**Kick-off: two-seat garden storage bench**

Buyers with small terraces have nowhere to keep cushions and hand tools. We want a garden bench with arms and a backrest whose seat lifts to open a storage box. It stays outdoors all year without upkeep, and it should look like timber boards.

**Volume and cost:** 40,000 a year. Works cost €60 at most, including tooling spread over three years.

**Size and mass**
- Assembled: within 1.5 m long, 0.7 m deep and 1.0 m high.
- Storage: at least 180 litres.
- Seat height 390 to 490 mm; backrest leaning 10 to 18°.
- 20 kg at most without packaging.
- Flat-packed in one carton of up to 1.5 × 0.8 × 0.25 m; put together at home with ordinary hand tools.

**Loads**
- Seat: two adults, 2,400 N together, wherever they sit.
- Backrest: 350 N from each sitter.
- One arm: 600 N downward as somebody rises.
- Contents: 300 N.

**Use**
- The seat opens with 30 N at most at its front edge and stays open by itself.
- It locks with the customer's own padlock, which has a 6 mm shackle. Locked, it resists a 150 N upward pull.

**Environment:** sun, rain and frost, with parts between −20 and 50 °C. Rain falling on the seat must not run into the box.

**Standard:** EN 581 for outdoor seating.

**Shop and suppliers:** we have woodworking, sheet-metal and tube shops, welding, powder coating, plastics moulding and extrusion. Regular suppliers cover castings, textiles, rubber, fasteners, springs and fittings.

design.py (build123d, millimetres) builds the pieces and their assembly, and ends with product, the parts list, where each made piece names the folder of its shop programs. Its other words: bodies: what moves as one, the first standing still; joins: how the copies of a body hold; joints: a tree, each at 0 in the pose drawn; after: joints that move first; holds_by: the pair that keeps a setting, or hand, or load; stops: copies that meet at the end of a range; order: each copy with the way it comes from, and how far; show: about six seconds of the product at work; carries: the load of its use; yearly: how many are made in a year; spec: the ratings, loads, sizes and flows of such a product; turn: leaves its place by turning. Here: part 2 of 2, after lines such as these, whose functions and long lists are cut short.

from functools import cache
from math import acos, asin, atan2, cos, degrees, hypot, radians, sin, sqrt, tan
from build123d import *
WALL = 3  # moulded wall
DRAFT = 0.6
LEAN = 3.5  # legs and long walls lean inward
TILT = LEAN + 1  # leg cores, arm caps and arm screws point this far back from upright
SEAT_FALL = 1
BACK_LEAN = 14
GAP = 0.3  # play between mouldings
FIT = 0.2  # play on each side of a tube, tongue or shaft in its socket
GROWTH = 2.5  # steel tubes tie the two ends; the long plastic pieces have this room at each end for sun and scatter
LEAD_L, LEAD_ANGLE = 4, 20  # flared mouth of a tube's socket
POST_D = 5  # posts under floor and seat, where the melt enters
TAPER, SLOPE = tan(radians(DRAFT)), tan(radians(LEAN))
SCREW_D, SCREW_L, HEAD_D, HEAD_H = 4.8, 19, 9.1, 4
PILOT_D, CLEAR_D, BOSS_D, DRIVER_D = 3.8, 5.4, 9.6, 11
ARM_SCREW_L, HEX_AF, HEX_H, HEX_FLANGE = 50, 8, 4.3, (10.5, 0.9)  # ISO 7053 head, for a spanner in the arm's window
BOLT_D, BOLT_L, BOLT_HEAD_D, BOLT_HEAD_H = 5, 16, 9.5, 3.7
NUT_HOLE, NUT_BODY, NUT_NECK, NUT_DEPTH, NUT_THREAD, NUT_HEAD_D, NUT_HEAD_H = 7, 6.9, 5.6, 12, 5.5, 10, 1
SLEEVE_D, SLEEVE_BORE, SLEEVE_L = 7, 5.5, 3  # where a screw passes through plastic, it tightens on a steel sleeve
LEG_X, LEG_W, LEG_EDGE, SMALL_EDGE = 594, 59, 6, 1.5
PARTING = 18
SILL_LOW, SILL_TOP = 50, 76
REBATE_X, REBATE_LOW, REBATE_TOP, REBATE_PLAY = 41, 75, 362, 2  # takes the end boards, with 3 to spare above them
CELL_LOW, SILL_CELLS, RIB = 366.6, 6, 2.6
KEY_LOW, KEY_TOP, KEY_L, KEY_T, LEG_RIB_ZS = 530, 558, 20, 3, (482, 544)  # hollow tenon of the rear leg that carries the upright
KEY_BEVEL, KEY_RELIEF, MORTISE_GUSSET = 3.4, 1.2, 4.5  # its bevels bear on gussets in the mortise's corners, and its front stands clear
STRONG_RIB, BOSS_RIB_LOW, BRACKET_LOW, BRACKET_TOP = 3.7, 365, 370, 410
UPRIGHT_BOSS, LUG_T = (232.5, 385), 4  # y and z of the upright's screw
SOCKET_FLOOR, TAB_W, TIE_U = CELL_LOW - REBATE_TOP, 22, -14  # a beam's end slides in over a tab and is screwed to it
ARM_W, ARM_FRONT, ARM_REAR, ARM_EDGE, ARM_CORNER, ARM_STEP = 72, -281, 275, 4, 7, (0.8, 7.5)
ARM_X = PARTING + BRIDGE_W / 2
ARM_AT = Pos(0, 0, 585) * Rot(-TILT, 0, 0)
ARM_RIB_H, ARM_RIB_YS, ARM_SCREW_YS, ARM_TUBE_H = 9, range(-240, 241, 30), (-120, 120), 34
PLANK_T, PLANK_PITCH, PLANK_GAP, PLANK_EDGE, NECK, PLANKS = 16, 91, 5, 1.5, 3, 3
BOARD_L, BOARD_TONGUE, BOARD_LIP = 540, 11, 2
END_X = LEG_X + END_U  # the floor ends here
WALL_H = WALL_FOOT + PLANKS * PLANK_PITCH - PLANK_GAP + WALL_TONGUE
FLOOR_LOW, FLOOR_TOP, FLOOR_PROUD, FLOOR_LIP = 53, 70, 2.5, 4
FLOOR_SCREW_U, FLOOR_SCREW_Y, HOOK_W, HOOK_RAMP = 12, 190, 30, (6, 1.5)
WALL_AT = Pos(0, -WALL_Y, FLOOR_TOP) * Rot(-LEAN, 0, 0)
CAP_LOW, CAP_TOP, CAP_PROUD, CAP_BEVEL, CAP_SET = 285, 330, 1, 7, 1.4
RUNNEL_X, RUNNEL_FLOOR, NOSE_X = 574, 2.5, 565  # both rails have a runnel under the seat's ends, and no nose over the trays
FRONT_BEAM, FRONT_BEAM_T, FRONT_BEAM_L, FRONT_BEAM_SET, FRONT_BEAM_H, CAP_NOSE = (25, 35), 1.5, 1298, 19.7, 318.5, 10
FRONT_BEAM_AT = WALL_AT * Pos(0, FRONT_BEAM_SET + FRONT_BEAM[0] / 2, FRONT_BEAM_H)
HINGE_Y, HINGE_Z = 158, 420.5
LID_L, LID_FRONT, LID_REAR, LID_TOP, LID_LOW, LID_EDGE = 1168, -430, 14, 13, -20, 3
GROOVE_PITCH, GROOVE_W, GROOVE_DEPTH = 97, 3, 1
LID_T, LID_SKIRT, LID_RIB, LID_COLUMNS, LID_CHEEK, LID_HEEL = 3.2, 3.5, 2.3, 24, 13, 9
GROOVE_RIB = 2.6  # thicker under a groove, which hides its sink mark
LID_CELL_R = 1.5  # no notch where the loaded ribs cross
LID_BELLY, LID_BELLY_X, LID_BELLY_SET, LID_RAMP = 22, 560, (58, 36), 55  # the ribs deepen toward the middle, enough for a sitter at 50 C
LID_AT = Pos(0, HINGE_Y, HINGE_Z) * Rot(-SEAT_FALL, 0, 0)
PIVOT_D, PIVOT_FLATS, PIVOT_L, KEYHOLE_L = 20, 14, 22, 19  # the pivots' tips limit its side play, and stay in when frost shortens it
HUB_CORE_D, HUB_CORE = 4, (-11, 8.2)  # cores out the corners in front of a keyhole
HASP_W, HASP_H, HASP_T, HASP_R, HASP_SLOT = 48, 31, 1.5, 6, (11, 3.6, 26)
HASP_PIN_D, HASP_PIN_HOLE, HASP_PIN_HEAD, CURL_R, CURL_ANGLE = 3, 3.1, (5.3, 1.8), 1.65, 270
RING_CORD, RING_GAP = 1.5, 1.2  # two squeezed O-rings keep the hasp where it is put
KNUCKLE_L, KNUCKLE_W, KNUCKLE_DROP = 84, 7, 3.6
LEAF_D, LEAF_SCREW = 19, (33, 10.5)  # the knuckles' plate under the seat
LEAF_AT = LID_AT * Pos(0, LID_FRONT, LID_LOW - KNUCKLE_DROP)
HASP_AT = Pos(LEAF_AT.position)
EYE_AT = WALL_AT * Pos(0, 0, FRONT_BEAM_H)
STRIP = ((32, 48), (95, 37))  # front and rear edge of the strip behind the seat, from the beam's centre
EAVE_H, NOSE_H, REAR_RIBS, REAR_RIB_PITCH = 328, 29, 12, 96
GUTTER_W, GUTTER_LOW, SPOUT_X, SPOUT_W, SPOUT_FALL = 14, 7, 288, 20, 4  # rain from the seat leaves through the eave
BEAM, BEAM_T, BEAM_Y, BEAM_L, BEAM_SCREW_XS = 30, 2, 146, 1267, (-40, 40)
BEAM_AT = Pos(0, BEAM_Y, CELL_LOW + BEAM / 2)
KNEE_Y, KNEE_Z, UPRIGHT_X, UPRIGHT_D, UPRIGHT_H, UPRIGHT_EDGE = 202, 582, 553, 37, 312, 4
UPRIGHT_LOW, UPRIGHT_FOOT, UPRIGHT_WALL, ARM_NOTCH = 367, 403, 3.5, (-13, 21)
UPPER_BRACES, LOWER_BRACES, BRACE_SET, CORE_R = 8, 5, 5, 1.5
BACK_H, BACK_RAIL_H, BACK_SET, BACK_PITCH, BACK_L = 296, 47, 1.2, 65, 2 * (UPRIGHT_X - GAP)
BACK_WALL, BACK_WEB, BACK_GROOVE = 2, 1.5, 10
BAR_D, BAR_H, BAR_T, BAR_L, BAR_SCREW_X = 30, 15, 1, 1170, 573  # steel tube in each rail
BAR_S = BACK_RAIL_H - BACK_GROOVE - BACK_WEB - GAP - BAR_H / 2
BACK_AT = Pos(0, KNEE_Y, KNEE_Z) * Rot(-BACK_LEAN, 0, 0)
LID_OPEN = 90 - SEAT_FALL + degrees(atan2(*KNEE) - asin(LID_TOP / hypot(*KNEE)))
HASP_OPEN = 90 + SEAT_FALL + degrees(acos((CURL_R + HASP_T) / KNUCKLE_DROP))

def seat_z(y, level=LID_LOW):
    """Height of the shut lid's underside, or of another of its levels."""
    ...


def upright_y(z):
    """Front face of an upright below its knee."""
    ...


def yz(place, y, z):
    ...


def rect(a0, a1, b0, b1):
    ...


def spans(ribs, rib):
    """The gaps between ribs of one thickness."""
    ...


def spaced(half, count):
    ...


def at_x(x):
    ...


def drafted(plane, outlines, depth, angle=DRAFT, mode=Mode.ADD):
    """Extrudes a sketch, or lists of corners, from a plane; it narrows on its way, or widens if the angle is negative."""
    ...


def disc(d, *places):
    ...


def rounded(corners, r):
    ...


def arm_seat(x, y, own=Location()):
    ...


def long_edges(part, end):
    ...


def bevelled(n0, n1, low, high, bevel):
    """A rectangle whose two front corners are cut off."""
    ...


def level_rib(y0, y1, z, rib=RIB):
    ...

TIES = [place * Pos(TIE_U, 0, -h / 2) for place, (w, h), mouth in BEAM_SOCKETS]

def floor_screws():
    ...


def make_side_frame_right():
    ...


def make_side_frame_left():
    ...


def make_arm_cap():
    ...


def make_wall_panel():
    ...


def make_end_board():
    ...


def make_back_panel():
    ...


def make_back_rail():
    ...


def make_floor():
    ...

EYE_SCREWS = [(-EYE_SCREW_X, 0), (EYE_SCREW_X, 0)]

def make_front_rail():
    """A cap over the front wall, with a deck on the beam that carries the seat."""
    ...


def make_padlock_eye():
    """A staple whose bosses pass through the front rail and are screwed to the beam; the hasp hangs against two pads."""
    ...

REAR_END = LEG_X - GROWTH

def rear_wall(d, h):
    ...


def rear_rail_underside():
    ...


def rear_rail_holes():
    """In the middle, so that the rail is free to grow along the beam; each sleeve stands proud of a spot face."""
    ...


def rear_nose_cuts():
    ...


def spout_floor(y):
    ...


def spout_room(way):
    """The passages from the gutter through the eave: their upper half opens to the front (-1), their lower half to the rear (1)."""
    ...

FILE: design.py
def make_rear_rail():
    """A ledge for the seat on the beam, a gutter under the seat's edge, the strip behind it, and an eave over the rear wall."""
    (y0, z0), (y1, z1) = STRIP
    under, nose, beam = rear_rail_underside(), -BEAM / 2 - NUT_HEAD_H - WALL, BEAM_AT.position
    ledge = [(y, seat_z(y + beam.Y) - beam.Z) for y in (y0 + 0.15, nose + 0.2)]
    top = [rear_wall(-0.4, CAP_LOW), rear_wall(-0.4, EAVE_H), (y1, z1), (y0 + 2, z0), (y0 + 0.5, z0 - 1.5), *ledge, (nose - 0.1, under[0][1])]
    grip_y, grip_z = rear_wall(PLANK_T + FIT, WALL_H)
    roof = [rear_wall(1, EAVE_H - 1), (y1, z1 - 1.5), (y0 + 2, z0 - 2)]
    with BuildPart() as rail:
        with BuildSketch(Plane.YZ):
            Polygon(*under, *top, align=None)
        extrude(amount=LEG_X, both=True)
        # ribs that stand on the rear wall and grip its tongue
        with BuildPart():
            xs = spaced((REAR_RIBS - 1) * REAR_RIB_PITCH / 2, REAR_RIBS - 1)
            drafted(Plane.XY.offset(z0), [rect(x - 1.5, x + 1.5, 0, 130) for x in xs], -80)
            outline = [(BEAM / 2 + 0.9, -4), (grip_y - 10, grip_z - 11), (grip_y - 0.2, grip_z - 11), (grip_y, grip_z), rear_wall(1, WALL_H),
                       *roof, (y0 + 2, GUTTER_LOW), (BEAM / 2 + 0.7, GUTTER_LOW)]
            drafted(at_x(-LEG_X), [outline], 2 * LEG_X, 0, Mode.INTERSECT)
        # two spouts, the gutter and the runnels
        with BuildPart():
            half, eave = SPOUT_W / 2 + WALL + 0.6, rear_wall(1, WALL_H + 8)[0]
            drafted(Plane.XY.offset(z0), [rect(x - half, x + half, 0, 130) for x in (-SPOUT_X, SPOUT_X)], -60)
            drafted(at_x(-LEG_X), [[*[(y, spout_floor(y) - WALL) for y in (y0 + 2, eave)], *roof]], 2 * LEG_X, 0, Mode.INTERSECT)
        drafted(Plane.XY.offset(GUTTER_LOW), [rect(WALL + 1 - REAR_END, REAR_END - WALL - 1, y0 - GUTTER_W, y0)], BEAM / 2, -DRAFT, Mode.SUBTRACT)
        runnels = [rect(side * RUNNEL_X, side * (REAR_END - 2.5), nose - 1, y0 - 1) for side in (-1, 1)]
        drafted(Plane.XY.offset(BEAM / 2 + RUNNEL_FLOOR), runnels, 5, -DRAFT, Mode.SUBTRACT)
        add([spout_room(-1), spout_room(1), rear_nose_cuts()], mode=Mode.SUBTRACT)
        drafted(Plane.XY.offset(-30), [rect(-REAR_END, REAR_END, -50, 150)], 100, mode=Mode.INTERSECT)
        # notches for the uprights
        notch = (upright_y(beam.Z + z0) - GAP - beam.Y, upright_y(beam.Z + 20) + UPRIGHT_D + GAP - beam.Y)
        drafted(Plane.XY.offset(BEAM / 2), [rect(side * (UPRIGHT_X - GROWTH), side * END_X, *notch) for side in (-1, 1)], 40, -DRAFT, Mode.SUBTRACT)
        add(rear_rail_holes(), mode=Mode.SUBTRACT)
    return rail.part


# Holes in the tubes: x, the side that they are in, diameter
FORE, AFT, DOWN = (0, -1, 0), (0, 1, 0), (0, 0, -1)
TIE_HOLES = [(side * (LEG_X + TIE_U), DOWN, NUT_HOLE) for side in (-1, 1)]
BEAM_HOLES = TIE_HOLES + [(x, FORE, NUT_HOLE) for x in BEAM_SCREW_XS]
FRONT_BEAM_HOLES = TIE_HOLES + [(x, side, d) for x, z in EYE_SCREWS for side, d in ((FORE, CLEAR_D), (AFT, DRIVER_D))]
BAR_HOLES = [(side * BAR_SCREW_X, AFT, NUT_HOLE) for side in (-1, 1)]  # both bars are alike; only the upper one takes nuts


def tube(width, height, wall, length, holes):
    """Galvanised steel tube, drilled through single walls."""
    with BuildPart() as piece:
        with BuildSketch(Plane.YZ):
            RectangleRounded(width, height, 2 * wall)
            RectangleRounded(width - 2 * wall, height - 2 * wall, wall, mode=Mode.SUBTRACT)
        extrude(amount=length / 2, both=True)
        for x, side, d in holes:
            drafted(Plane((x, 0, 0), z_dir=side), disc(d), width, 0, Mode.SUBTRACT)
    return piece.part


def make_seat_beam():
    return tube(BEAM, BEAM, BEAM_T, BEAM_L, BEAM_HOLES)


def make_front_beam():
    return tube(*FRONT_BEAM, FRONT_BEAM_T, FRONT_BEAM_L, FRONT_BEAM_HOLES)


def make_back_bar():
    return tube(BAR_D, BAR_H, BAR_T, BAR_L, BAR_HOLES)


# ---------------------------------------------------------------- backrest upright: x counts outward from its inner face

UPRIGHT_W = END_X - UPRIGHT_X


def on_lower_arm(outline):
    """Corners given as depth behind the lower arm's front face and height over the ground."""
    return [yz(BACK_AT.inverse(), upright_y(z) + n, z) for n, z in outline]


def below_knee(inset, low, high):
    return on_lower_arm([(inset, high), (inset, low), (UPRIGHT_D - inset, low), (UPRIGHT_D - inset, high)])


def braced_cells(wall, low, high, count, place=list):
    """Round-cornered cells between zigzag ribs, which keep the open channel from twisting."""
    pitch = (high - low - 2 * BRACE_SET) / count
    t = RIB / 2 * hypot(1, pitch / (UPRIGHT_D - 4))
    ends = [(UPRIGHT_D - 2 if k % 2 else 2, low + BRACE_SET + k * pitch) for k in range(count + 1)]
    with BuildSketch(mode=Mode.PRIVATE) as sketch:
        Polygon(*place(rect(wall, UPRIGHT_D - wall, low, high)), align=None)
        for (a, p), (b, q) in zip(ends, ends[1:]):
            Polygon(*place([(a, p - t), (b, q - t), (b, q + t), (a, p + t)]), align=None, mode=Mode.SUBTRACT)
        fillet(sketch.vertices(), CORE_R)
    return sketch.sketch


@cache
def upright_pockets():
    """Cells toward the backrest, with a flared socket for each steel tube, and the foot's screw well."""
    floor, bar_end, nut = UPRIGHT_W - WALL, BAR_L / 2 - UPRIGHT_X + 0.5, BAR_SCREW_X - UPRIGHT_X + NUT_HEAD_D / 2 + 1
    shell, socket, narrower = (UPRIGHT_D - BAR_D) / 2 - FIT, BAR_H / 2 + FIT, (floor - bar_end) * TAPER
    edge = socket - narrower + STRONG_RIB / 2
    low, high, rib = BAR_S + edge, BACK_H - BAR_S - edge, STRONG_RIB / 2
    with BuildPart() as pockets:
        drafted(at_x(floor), [rect(shell + narrower, UPRIGHT_D - shell - narrower, ARM_NOTCH[1] + 3.9, BACK_H - RIB)], -floor - 5, -DRAFT)
        chamfer(long_edges(pockets, -1), UPRIGHT_EDGE - 1.8)
        with BuildPart(mode=Mode.SUBTRACT):
            drafted(at_x(floor), [rect(0, UPRIGHT_D, low - rib, high + rib), level_rib(0, UPRIGHT_D, high + 2 * edge, STRONG_RIB)], -floor)
            drafted(at_x(floor), braced_cells(shell + narrower - 0.1, low + rib, high - rib, UPPER_BRACES), -floor, -DRAFT, Mode.SUBTRACT)
        knee = rect(UPRIGHT_WALL, UPRIGHT_D - UPRIGHT_WALL, RIB, BAR_S - socket - STRONG_RIB)
        drafted(at_x(bar_end), [rect(shell + 0.05, UPRIGHT_D - shell - 0.05, BAR_S - socket, BAR_S), knee], -bar_end - 5, -DRAFT)
        seat = (UPRIGHT_D + BAR_D) / 2 + NUT_HEAD_H + FIT
        drafted(at_x(nut), [level_rib(UPRIGHT_D / 2, seat, BACK_H - BAR_S, NUT_HEAD_D + 2 * GAP)], -nut - 5, -DRAFT)
        mouths = [level_rib(shell + 0.6, UPRIGHT_D - shell - 0.6, s, 2 * socket) for s in (BAR_S, BACK_H - BAR_S)]
        drafted(at_x(LEAD_L - 0.5), mouths, 0.5 - LEAD_L, -LEAD_ANGLE)
        floor = UPRIGHT_W - LUG_T
        drafted(at_x(floor), [below_knee(WALL + 0.7, UPRIGHT_LOW + WALL + 0.7, UPRIGHT_FOOT - WALL)], -floor - 5, -DRAFT)
        drafted(at_x(floor), disc(CLEAR_D, yz(BACK_AT.inverse(), *UPRIGHT_BOSS)), LUG_T, 0)
    return pockets.part


def upright_rear_core():
    """The hollow of the upright's head, and a slot for the head of the upper tube's screw."""
    with BuildSketch(mode=Mode.PRIVATE) as slot:
        # the screw is tight on its rivet nut and clamps no plastic: the growing rails spread the uprights as far as the slots reach
        with Locations((BAR_SCREW_X - UPRIGHT_X - GROWTH / 2, BACK_H - BAR_S)):
            SlotCenterToCenter(GROWTH, NUT_HEAD_D + 1)
    with BuildPart() as core:
        drafted(Plane.XZ.offset(-WALL), [rect(WALL + 1, UPRIGHT_W - WALL - 1, BACK_H + 1.4, UPRIGHT_H - WALL - 1)], -UPRIGHT_D - 50, -DRAFT)
        drafted(Plane.XZ.offset(WALL + 1 - UPRIGHT_D), slot.sketch, -50, -DRAFT)
    return core.part


@cache
def make_upright_right():
    leg, cap = LEG_X - UPRIGHT_X - GAP, LEG_X + ARM_X - ARM_W / 2 - UPRIGHT_X - 0.7
    knee = UPRIGHT_D * tan(radians((BACK_LEAN + LEAN) / 2))
    outline = [*below_knee(0, UPRIGHT_LOW, KNEE_Z)[:3], (UPRIGHT_D, knee), (UPRIGHT_D, UPRIGHT_H), (0, UPRIGHT_H)]
    with BuildPart() as upright:
        drafted(at_x(SMALL_EDGE), [outline], UPRIGHT_W - SMALL_EDGE)
        chamfer(upright.faces().sort_by(Axis.X)[-1].edges().filter_by(lambda e: e.center().Z > 0), UPRIGHT_EDGE)
        drafted(at_x(SMALL_EDGE), [outline], -SMALL_EDGE, 45)
        # cut back to the rear leg, with a haunch over the foot, and round the arm cap; the middle cell takes the leg's tenon
        drafted(at_x(leg), [below_knee(-10, UPRIGHT_FOOT + WALL, KNEE_Z)], WALL, -45, Mode.SUBTRACT)
        drafted(at_x(leg + WALL), [below_knee(-10, UPRIGHT_FOOT, KNEE_Z)], UPRIGHT_W, -DRAFT, Mode.SUBTRACT)
        drafted(at_x(cap), [rect(-10, UPRIGHT_D + 20, *ARM_NOTCH)], UPRIGHT_W, -DRAFT, Mode.SUBTRACT)
        wall, low, high = UPRIGHT_WALL, UPRIGHT_FOOT + 0.3, KEY_LOW - STRONG_RIB
        top = [*below_knee(wall, KEY_TOP + STRONG_RIB, KNEE_Z)[1:3], (UPRIGHT_D - wall + 1.6, -1), (wall + 0.3, -1)]
        mortise = on_lower_arm(bevelled(wall, UPRIGHT_D - wall, KEY_LOW + 0.2, KEY_TOP - 0.2, MORTISE_GUSSET))
        for outlines in (rounded(top, CORE_R), rounded(mortise, CORE_R), braced_cells(wall, low, high, LOWER_BRACES, on_lower_arm)):
            drafted(at_x(WALL), outlines, leg, -DRAFT, Mode.SUBTRACT)
        add(upright_pockets(), mode=Mode.SUBTRACT)
        add(upright_rear_core(), mode=Mode.SUBTRACT)
    return upright.part


def make_upright_left():
    return make_upright_right().mirror(Plane.YZ)


# ---------------------------------------------------------------- seat lid and hasp

LID_MIDDLE = (LID_FRONT + LID_REAR) / 2
GROOVE_YS = [LID_MIDDLE + (k - 1.5) * GROOVE_PITCH for k in range(4)]

LID_POSTS = [(x, LID_MIDDLE) for x in spaced(LID_L / 2 - LID_CHEEK, LID_COLUMNS)[4::8]]
LEAF_SCREWS = [(side * LEAF_SCREW[0], LEAF_SCREW[1]) for side in (-1, 1)]


def lid_pockets():
    """Cells between the ribs, which run over both beams, under and between the grooves, and from front to rear."""
    slant = (LID_TOP - LID_LOW) * TAPER
    half = LID_L / 2 - LID_CHEEK
    columns = spans((-LID_L / 2 + WALL - LID_RIB / 2 + slant, *spaced(half, LID_COLUMNS), LID_L / 2 - WALL + LID_RIB / 2 - slant), LID_RIB)
    ribs = [(GROOVE_YS[0] + k * GROOVE_PITCH / 2, LID_RIB if k % 2 else GROOVE_RIB) for k in range(8)]
    deck = yz(LID_AT.inverse() * FRONT_BEAM_AT, 0, FRONT_BEAM[1] / 2)[0]
    ribs = [(LID_FRONT, 2 * (LID_SKIRT + slant)), (deck, LID_RIB), *ribs, (LID_REAR, 2 * (WALL + slant))]
    rows = [(a + u / 2, b - v / 2) for (a, u), (b, v) in zip(ribs, ribs[1:])]
    with BuildSketch(mode=Mode.PRIVATE) as grid:
        add([Pos((x0 + x1) / 2, (y0 + y1) / 2) * RectangleRounded(x1 - x0, y1 - y0, LID_CELL_R, mode=Mode.PRIVATE) for x0, x1 in columns for y0, y1 in rows])
    with BuildPart() as pockets:
        drafted(Plane.XY.offset(LID_TOP - LID_T), grid.sketch, LID_LOW - LID_BELLY - LID_TOP, -DRAFT)
        top = Plane.XY.offset(LID_TOP)
        drafted(top, disc(POST_D + 0.5, *LID_POSTS), -60, mode=Mode.SUBTRACT)
        hub = PIVOT_D / 2 + GAP + WALL
        hubs = [rect(side * (LID_L / 2 - KEYHOLE_L - RIB), side * LID_L / 2, -hub - 0.3, LID_REAR) for side in (-1, 1)]
        drafted(top, hubs, -LID_TOP - hub, mode=Mode.SUBTRACT)
        # bosses for the hasp's leaf, each on a rib
        bosses = [(x, LID_FRONT + y) for x, y in LEAF_SCREWS]
        drafted(top, [rect(x - LID_RIB / 2, x + LID_RIB / 2, LID_FRONT, deck) for x, y in bosses], -60, mode=Mode.SUBTRACT)
        drafted(top, disc(BOSS_D + 0.4, *bosses), -60, mode=Mode.SUBTRACT)
        drafted(top.offset(-LID_T), disc(PILOT_D - 0.5, *bosses), -40, -DRAFT)
    return pockets.part


def lid_socket(side):
    """A keyhole, open to the rear; its throat passes the pivot only across the flats."""
    throat, r = PIVOT_FLATS / 2 + FIT, PIVOT_D / 2 + FIT
    with BuildSketch(mode=Mode.PRIVATE) as hole:
        Circle(r)
        half = [(0, throat), (LID_REAR - 3, throat), (LID_REAR + 1, throat + 1.5)]
        Polygon(*[(y, -z) for y, z in half], *half[::-1], align=None)
        with Locations(*[(HUB_CORE[0], up * HUB_CORE[1]) for up in (-1, 1)]):
            Circle(HUB_CORE_D / 2)
    with BuildPart() as core:
        drafted(at_x(side * (LID_L / 2 - KEYHOLE_L)), hole.sketch, side * 80, -DRAFT)
    return core.part


def make_seat_lid():
    with BuildPart() as lid:
        with BuildSketch(mode=Mode.PRIVATE) as plan:
            with Locations((0, LID_MIDDLE)):
                RectangleRounded(LID_L, LID_REAR - LID_FRONT, 4)
        drafted(Plane.XY.offset(LID_LOW), plan.sketch, LID_TOP - LID_LOW)
        chamfer(lid.faces().sort_by(Axis.Z)[-1].edges(), LID_EDGE)
        with BuildSketch(Plane.YZ):
            with Locations(*[(y, LID_TOP) for y in GROOVE_YS]):
                Trapezoid(GROOVE_W, GROOVE_DEPTH, 60, rotation=180, align=(Align.CENTER, Align.MIN))
            Polygon((0, LID_LOW), (LID_REAR, LID_LOW), (LID_REAR, LID_LOW + LID_HEEL), align=None)  # clears the rear rail
        extrude(amount=LID_L, both=True, mode=Mode.SUBTRACT)
        drafted(Plane.XY.offset(LID_LOW), [rect(-LID_BELLY_X, LID_BELLY_X, LID_FRONT + LID_BELLY_SET[0], -LID_BELLY_SET[1])], -LID_BELLY, LID_RAMP)
        add(lid_pockets(), mode=Mode.SUBTRACT)
        add([lid_socket(-1), lid_socket(1)], mode=Mode.SUBTRACT)
    return lid.part


def leaf_bore(side):
    with BuildPart() as core:
        drafted(at_x(side * HASP_W / 2), disc(HASP_PIN_HOLE), side * 70, -DRAFT)
    return core.part


def make_hasp_leaf():
    """Two knuckles on a plate that is screwed under the seat's front edge."""
    top, inner, r = Plane.XY.offset(KNUCKLE_DROP), HASP_W / 2 + RING_GAP, KNUCKLE_W / 2
    with BuildPart() as leaf:
        drafted(top, [rect(side * inner, side * KNUCKLE_L / 2, -r, r) for side in (-1, 1)], -KNUCKLE_DROP - r)
        fillet(leaf.edges().filter_by(Axis.X).group_by(Axis.Z)[0], r - 0.3)
        half = [(inner, r + 0.5), (inner, 0), (KNUCKLE_L / 2, 0), (KNUCKLE_L / 2, LEAF_D)]
        drafted(top, [[*half, *[(-x, y) for x, y in half[::-1]]]], -WALL)
        drafted(top, disc(CLEAR_D, *LEAF_SCREWS), -WALL, -DRAFT, Mode.SUBTRACT)
        add([leaf_bore(-1), leaf_bore(1)], mode=Mode.SUBTRACT)
    return leaf.part


def make_hasp():
    """Hangs from a curl round its pin; the slot goes over the padlock eye."""
    width, start, end = HASP_SLOT
    with BuildPart() as hasp:
        with BuildSketch(Plane.XZ.offset(CURL_R)) as plate:
            Rectangle(HASP_W, HASP_H, align=(Align.CENTER, Align.MAX))
            fillet(plate.vertices().group_by(Axis.Y)[0], HASP_R)
            with Locations((0, -(start + end) / 2)):
                RectangleRounded(width, end - start, 1, mode=Mode.SUBTRACT)
        extrude(amount=HASP_T)
        with BuildSketch(Plane.XY):
            with Locations((0, -CURL_R - HASP_T / 2)):
                Rectangle(HASP_W, HASP_T)
        revolve(axis=Axis((0, 0, 0), (-1, 0, 0)), revolution_arc=CURL_ANGLE)
    return hasp.part


# ---------------------------------------------------------------- bought parts

def make_hasp_pin():
    """A round-head rivet, as set."""
    (d, h), half = HASP_PIN_HEAD, KNUCKLE_L / 2
    with BuildPart() as pin:
        with BuildSketch(Plane.XZ):
            with BuildLine():
                Polyline((d / 2, 0), (HASP_PIN_D / 2, 0), (HASP_PIN_D / 2, -half), (0, -half), (0, h))
                RadiusArc((0, h), (d / 2, 0), (d**2 / 4 + h**2) / (2 * h))
            make_face()
        revolve(axis=Axis.Z)
        mirror(about=Plane.XY.offset(-half))
    return pin.part


def make_hasp_ring():
    """An O-ring, unsqueezed."""
    with BuildPart() as ring:
        Torus((HASP_PIN_D + RING_CORD) / 2, RING_CORD / 2)
    return ring.part


def pan_head_screw(d, length, tip, head_d, head_h):
    """With a No. 2 cross recess; tip: radius at the end and length of the point."""
    with BuildPart() as screw:
        with BuildSketch(Plane.XZ):
            Polygon((0, -length), (tip[0], -length), (d / 2, tip[1] - length), (d / 2, 0), (head_d / 2, 0),
                    (head_d / 2, head_h - 1.8), (3, head_h), (0, head_h), align=None)
        revolve(axis=Axis.Z)
        with BuildSketch(Plane.XY.offset(head_h)):
            Rectangle(4.8, 1)
            Rectangle(1, 4.8)
        extrude(amount=-2.4, mode=Mode.SUBTRACT)
    return screw.part


def make_screw():
    return pan_head_screw(SCREW_D, SCREW_L, (0.5, 0.8 * SCREW_D), HEAD_D, HEAD_H)


def make_arm_screw():
    r, (d, t) = SCREW_D / 2, HEX_FLANGE
    with BuildPart() as screw:
        with BuildSketch(Plane.XZ):
            Polygon((0, -ARM_SCREW_L), (0.5, -ARM_SCREW_L), (r, 0.8 * SCREW_D - ARM_SCREW_L), (r, 0), (d / 2, 0), (d / 2, t), (0, t), align=None)
        revolve(axis=Axis.Z)
        with BuildSketch():
            RegularPolygon(HEX_AF / 2, 6, major_radius=False)
        extrude(amount=HEX_H)
    return screw.part


def make_tube_screw():
    return pan_head_screw(BOLT_D, BOLT_L, (1.9, 0.6), BOLT_HEAD_D, BOLT_HEAD_H)


def make_rivet_nut():
    """As it is before its neck is folded behind the tube's wall."""
    with BuildPart() as nut:
        with BuildSketch(Plane.XZ):
            Polygon((BOLT_D / 2, -NUT_DEPTH), (NUT_BODY / 2, -NUT_DEPTH), (NUT_BODY / 2, 0), (NUT_HEAD_D / 2, 0), (NUT_HEAD_D / 2, NUT_HEAD_H),
                    (NUT_NECK / 2, NUT_HEAD_H), (NUT_NECK / 2, NUT_THREAD - NUT_DEPTH), (BOLT_D / 2, NUT_THREAD - NUT_DEPTH), align=None)
        revolve(axis=Axis.Z)
    return nut.part


def make_sleeve():
    """A split sleeve, sprung shut in its hole; its seam is left out."""
    with BuildPart() as sleeve:
        with BuildSketch():
            Circle(SLEEVE_D / 2)
            Circle(SLEEVE_BORE / 2, mode=Mode.SUBTRACT)
        extrude(amount=SLEEVE_L)
    return sleeve.part


def pointing(point, head):
    """Place of a screw, nut or pin whose head faces that way."""
    return Plane(point, z_dir=head).location


if __name__ == "__main__":
    arm, panel, board, rail, bar = make_arm_cap(), make_wall_panel(), make_end_board(), make_back_rail(), make_back_bar()
    screw, arm_screw, tube_screw, nut, ring = make_screw(), make_arm_screw(), make_tube_screw(), make_rivet_nut(), make_hasp_ring()
    sleeve, on_nut, on_sleeve = make_sleeve(), Pos(0, 0, NUT_HEAD_H), Pos(0, 0, NUT_HEAD_H + SLEEVE_L)
    SIDES = (1, -1)  # right, left
    noses = [BEAM_AT * pointing((x, -BEAM / 2, 0), FORE) for x in BEAM_SCREW_XS]
    pegs = [BACK_AT * pointing((s * BAR_SCREW_X, (UPRIGHT_D + BAR_D) / 2, BACK_H - BAR_S), AFT) for s in SIDES]
    ties = [Pos(s * (LEG_X + TIE_U) - TIE_U, 0, 0) * tie * Rot(180, 0, 0) for tie in TIES for s in SIDES]
    board_z = REBATE_LOW - (PLANK_T - BOARD_LIP) * TAPER
    shelf_z = SILL_LOW + (PARTING - FLOOR_SCREW_U - HEAD_D / 2) * TAPER
    assembly = Compound(children=[
        Pos(LEG_X, 0, 0) * make_side_frame_right(),  # Side frame right-1
        Pos(-LEG_X, 0, 0) * make_side_frame_left(),  # Side frame left-1
        *[Pos(s * (LEG_X + ARM_X), 0, 0) * ARM_AT * arm for s in SIDES],  # Arm cap
        Pos(0, 0, FLOOR_TOP) * make_floor(),  # Floor-1
        *[Rot(0, 0, turn) * WALL_AT * panel for turn in (0, 180)],  # Wall panel
        *[Pos(s * (LEG_X + REBATE_X), 0, board_z + k * PLANK_PITCH) * Rot(0, 0, s * 90) * board for s in SIDES for k in range(PLANKS)],  # End board
        WALL_AT * make_front_rail(),  # Front rail-1
        FRONT_BEAM_AT * make_front_beam(),  # Front beam-1
        EYE_AT * make_padlock_eye(),  # Padlock eye-1
        BEAM_AT * make_rear_rail(),  # Rear rail-1
        BEAM_AT * make_seat_beam(),  # Seat beam-1
        BACK_AT * Pos(UPRIGHT_X, 0, 0) * make_upright_right(),  # Upright right-1
        BACK_AT * Pos(-UPRIGHT_X, 0, 0) * make_upright_left(),  # Upright left-1
        *[BACK_AT * Pos(0, BACK_SET, s) * Rot(0, turn, 0) * rail for s, turn in ((0, 0), (BACK_H, 180))],  # Back rail
        *[BACK_AT * Pos(0, UPRIGHT_D / 2, s) * bar for s in (BAR_S, BACK_H - BAR_S)],  # Back bar
        BACK_AT * Pos(0, BACK_SET, BACK_RAIL_H - BACK_GROOVE) * make_back_panel(),  # Back panel-1
        LID_AT * make_seat_lid(),  # Seat lid-1
        LEAF_AT * make_hasp_leaf(),  # Hasp leaf-1
        HASP_AT * make_hasp(),  # Hasp-1
        HASP_AT * pointing((KNUCKLE_L / 2, 0, 0), (1, 0, 0)) * make_hasp_pin(),  # Hasp pin-1
        *[HASP_AT * pointing((s * (HASP_W + RING_GAP) / 2, 0, 0), (s, 0, 0)) * ring for s in SIDES],  # Hasp ring
        *[LEAF_AT * pointing((x, y, KNUCKLE_DROP - WALL), DOWN) * screw for x, y in LEAF_SCREWS],  # Leaf screw
        *[pointing((s * (LEG_X + u), y, shelf_z), (0, 0, -1)) * screw for s in SIDES for u, y in floor_screws()],  # Floor screw
        *[EYE_AT * pointing((x, FRONT_BEAM_SET + FRONT_BEAM_T, z), AFT) * screw for x, z in EYE_SCREWS],  # Rail screw
        *[pointing((s * (END_X - LUG_T), *UPRIGHT_BOSS), (-s, 0, 0)) * screw for s in SIDES],  # Upright screw
        *[nose * nut for nose in noses],  # Beam nut
        *[nose * on_nut * sleeve for nose in noses],  # Beam sleeve
        *[nose * on_sleeve * tube_screw for nose in noses],  # Beam screw
        *[tie * nut for tie in ties],  # Tie nut
        *[tie * on_nut * sleeve for tie in ties],  # Tie sleeve
        *[tie * on_sleeve * tube_screw for tie in ties],  # Tie screw
        *[peg * nut for peg in pegs],  # Back nut
        *[peg * on_nut * tube_screw for peg in pegs],  # Back screw
        *[arm_seat(s * (LEG_X + ARM_X), y).location * Pos(0, 0, 0.1) * Rot(180, 0, 0) * arm_screw for s in SIDES for y in ARM_SCREW_YS],  # Arm screw
    ])


def plastic(folder, finish="#45474c plastic", material="PP"):
    return {"folder": folder, "material": material, "finish": finish}  # the PP is a UV-stabilised impact copolymer, tough at -20 C and coloured in the melt


def steel(folder, grade="DX51D"):
    return {"folder": folder, "material": f"galvanised steel {grade}", "finish": "zinc steel"}


def put(names, way, travel):
    return {"put": names, "from": way, "travel": travel}


def end_steps(side, k):
    """One end of the bench, built lying on its outer face."""
    s, name = (1, "right") if side > 0 else (-1, "left")
    up = [0, sin(radians(TILT)), cos(radians(TILT))]
    return {"group": f"{name} end", "steps": [
        {"put": [f"Side frame {name}-1"]},
        *[{"put": [f"Tie sleeve-{k + n}"], "path": [[0, y, -20], [-40 * s, 0, 0]]} for n, y in ((1, -20 * SLOPE), (3, 0))],
        put([f"Arm cap-{k + 1}"], up, 80),
        {"put": [f"Arm screw-{2 * k + 1}", f"Arm screw-{2 * k + 2}"], "path": [[0, -60 * up[1], -60 * up[2]], [100 * s, 0, 0]]},
        {"group": f"{name} boards", "steps": [{"put": [f"End board-{3 * k + 1}"]}, *[put([f"End board-{3 * k + n}"], [0, 0, 1], 30) for n in (2, 3)]]},
        put([f"@{name} boards"], [-s, 0, 0], 90),
        put([f"Upright {name}-1"], [-s, 0, 0], 100),
        put([f"Upright screw-{k + 1}"], [-s, 0, 0], 100)]}


def tie_screws(side, k):
    """Driven upward inside the box, into both beams."""
    return [{"put": [f"Tie screw-{k + n}"], "path": [way, [-80 * side, y, 0], [0, 0, 400]]} for n, way, y in ((1, [0, -40 * SLOPE, -40], 100), (3, [0, 0, -40], -100))]


BROWN = "#5b463e plastic"
BACKWARD = [0, cos(radians(BACK_LEAN)), -sin(radians(BACK_LEAN))]
SCREW = {"bought": f"TAPPING {SCREW_D}x{SCREW_L}", "finish": "stainless steel"}
TUBE_SCREW = {"bought": f"ISO7045 M{BOLT_D}x{BOLT_L}", "finish": "stainless steel"}
ARM_SCREW = {"bought": f"hexagon washer head thread-forming screw {SCREW_D} x {ARM_SCREW_L}, {HEX_AF} across flats, stainless", "material": "stainless steel 304", "finish": "stainless steel",
             "grams": 7.5, "threads": [{"male": True, "d": SCREW_D, "pitch": -2.16, "from": [0, 0, 0], "to": [0, 0, -ARM_SCREW_L]}]}
NUT = {"bought": "blind rivet nut M5, flat head, sheet 0.5-3, steel", "material": "zinc steel", "finish": "zinc steel", "grams": 1.96,
       "threads": [{"male": False, "d": BOLT_D, "pitch": 0.8, "from": [0, 0, NUT_THREAD - NUT_DEPTH], "to": [0, 0, -NUT_DEPTH]}]}
SLEEVE = {"bought": f"split compression limiter sleeve M{BOLT_D} x {SLEEVE_L}, for a {SLEEVE_D} mm hole, stainless", "material": "stainless steel 304", "finish": "stainless steel", "grams": 0.35}
product = {
    "name": "Garden storage bench",
    "yearly": 40000,
    "pieces": {
        "Side frame right": plastic("side_frame_right"), "Side frame left": plastic("side_frame_left"),
        "Arm cap": plastic("arm_cap"), "Floor": plastic("floor"), "Seat lid": plastic("seat_lid"),
        "Front rail": plastic("front_rail"), "Rear rail": plastic("rear_rail"), "Back rail": plastic("back_rail"),
        "Upright right": plastic("upright_right", material="PP-GF30"), "Upright left": plastic("upright_left", material="PP-GF30"),
        "Wall panel": plastic("wall_panel", BROWN), "End board": plastic("end_board", BROWN), "Back panel": plastic("back_panel", BROWN),
        "Padlock eye": plastic("padlock_eye", "black plastic", "PP-GF30"), "Hasp leaf": plastic("hasp_leaf", material="PP-GF30"),
        "Seat beam": steel("seat_beam", "S350GD"), "Front beam": steel("front_beam", "S350GD"), "Back bar": steel("back_bar"),
        "Hasp": {"folder": "hasp", "material": "stainless steel 304", "finish": "stainless steel"},
        "Hasp pin": {"bought": f"RIVET {HASP_PIN_D}x{KNUCKLE_L}", "finish": "stainless steel"},
        "Hasp ring": {"bought": f"ORING {HASP_PIN_D}x{RING_CORD}", "material": "rubber EPDM", "finish": "black rubber"},
        "Floor screw": SCREW, "Rail screw": SCREW, "Upright screw": SCREW, "Leaf screw": SCREW, "Arm screw": ARM_SCREW,
        "Beam screw": TUBE_SCREW, "Tie screw": TUBE_SCREW, "Back screw": TUBE_SCREW, "Beam nut": NUT, "Tie nut": NUT, "Back nut": NUT,
        "Beam sleeve": SLEEVE, "Tie sleeve": SLEEVE,
    },
    "bodies": {"frame": ["Side frame right-1"], "hasp": ["Hasp-1"],
               "lid": ["Seat lid-1", "Hasp leaf-1", "Leaf screw-1", "Leaf screw-2", "Hasp pin-1", "Hasp ring-1", "Hasp ring-2"]},
    "joins": [
        # a rivet nut is set by folding its neck behind the tube's wall
        *[[f"Beam nut-{n}", "Seat beam-1", "crimp"] for n in (1, 2)],
        *[[f"Tie nut-{n}", "Front beam-1" if n < 3 else "Seat beam-1", "crimp"] for n in (1, 2, 3, 4)],
        *[[f"Back nut-{n}", "Back bar-2", "crimp"] for n in (1, 2)],
        *[[f"Beam sleeve-{n}", "Rear rail-1", "press"] for n in (1, 2)],
        *[[f"Tie sleeve-{n}", "Side frame right-1" if n % 2 else "Side frame left-1", "press"] for n in (1, 2, 3, 4)],
    ],
    "joints": [
        # open, the seat stays by its weight past upright; it is lowered by hand, and the hasp stays raised meanwhile
        {"name": "lid", "type": "hinge", "on": "frame", "moves": "lid", "at": [0, HINGE_Y, HINGE_Z], "axis": [-1, 0, 0], "range": [0, LID_OPEN], "after": {"hasp": 90}},
        {"name": "hasp", "type": "hinge", "on": "lid", "moves": "hasp", "at": list(HASP_AT.position), "axis": [-1, 0, 0], "range": [0, HASP_OPEN],
         "holds_by": ["Hasp ring-1", "Hasp-1"]},
    ],
    "stops": [
        {"joint": "lid", "at": 0, "between": ["Seat lid-1", "Front rail-1"]},  # also on the rear rail and both side frames
        {"joint": "lid", "at": LID_OPEN, "between": ["Seat lid-1", "Upright right-1"]},  # on both uprights
        {"joint": "hasp", "at": 0, "between": ["Hasp-1", "Padlock eye-1"]},
        {"joint": "hasp", "at": HASP_OPEN, "between": ["Hasp-1", "Seat lid-1"]},
    ],

    "order": [
        {"put": ["Floor-1"]},
        put(["Wall panel-1", "Wall panel-2"], [1, 0, 0], 1260),
        end_steps(-1, 1),
        put(["@left end"], [-1, 0, 0], 120),
        put(["Floor screw-3", "Floor screw-4"], DOWN, 30),
        {"group": "front beam", "steps": [{"put": ["Front beam-1"]}, put(["Tie nut-1", "Tie nut-2"], [0, -SLOPE, -1], 30)]},
        {"group": "front rail", "steps": [
            {"put": ["Front rail-1"]},
            put(["@front beam"], [0, -SLOPE, -1], 70),
            put(["Padlock eye-1"], [0, -1, SLOPE], 40),
            put(["Rail screw-1", "Rail screw-2"], [0, 1, -SLOPE], 60)]},
        {"put": ["@front rail"], "path": [[90, 0, 0], [0, 120 * SLOPE, 120]]},
        {"group": "beam", "steps": [{"put": ["Seat beam-1"]}, put(["Beam nut-1", "Beam nut-2"], FORE, 30), put(["Tie nut-3", "Tie nut-4"], DOWN, 30)]},
        {"group": "rear rail", "steps": [
            {"put": ["Rear rail-1"]},
            put(["Beam sleeve-1", "Beam sleeve-2"], FORE, 30),
            put(["@beam"], DOWN, 70),
            put(["Beam screw-1", "Beam screw-2"], FORE, 30)]},
        {"put": ["@rear rail"], "path": [[90, 0, 0], [0, 0, 120]]},
        *tie_screws(-1, 1),
        {"group": "backrest", "steps": [
            {"put": ["Back panel-1"]},
            put(["Back rail-1", "Back rail-2"], [1, 0, 0], 1120),
            put(["Back bar-1", "Back bar-2"], [1, 0, 0], 1160),
            put(["Back nut-1", "Back nut-2"], BACKWARD, 30)]},
        {"put": ["@backrest"], "path": [[50, 0, 0], [0, 0, 350]]},
        put(["Back screw-2"], BACKWARD, 80),
        end_steps(1, 0),
        put(["@right end"], [1, 0, 0], 120),
        *tie_screws(1, 0),
        put(["Back screw-1"], BACKWARD, 80),
        put(["Floor screw-1", "Floor screw-2"], DOWN, 30),
        {"group": "hasp", "steps": [
            {"put": ["Hasp leaf-1"]},
            put(["Hasp-1"], FORE, 30),
            put(["Hasp ring-1", "Hasp ring-2"], FORE, 30),
            put(["Hasp pin-1"], [1, 0, 0], 100)]},
        {"group": "seat", "steps": [{"put": ["Seat lid-1"]}, put(["@hasp"], DOWN, 60), put(["Leaf screw-1", "Leaf screw-2"], [0, -tan(radians(SEAT_FALL)), -1], 60)]},
        # the seat is dropped upright onto its pivots and swung shut, with the hasp raised
        {**put(["@seat"], [0, 0, 1], 500), "turn": {"at": [0, HINGE_Y, HINGE_Z], "axis": [-1, 0, 0], "angle": 90 - SEAT_FALL}},
    ],
    "show": [
        {"move": {"hasp": 90}, "seconds": 0.8}, {"move": {"lid": LID_OPEN}, "seconds": 2.2},
        {"move": {"lid": 0}, "seconds": 2.2}, {"move": {"hasp": 0}, "seconds": 0.8},
    ],
    "carries": [{"on": ["Seat lid-1"], "newtons": 2670}, {"on": ["Floor-1"], "newtons": 350}],
    "spec": {"size": [1330, 610, 890], "grams": 22200,
             "loads": [{"on": "Back panel-1", "newtons": 820, "way": BACKWARD}, {"on": "Arm cap-1", "newtons": 700, "way": [0, 0, -1]}]},
}
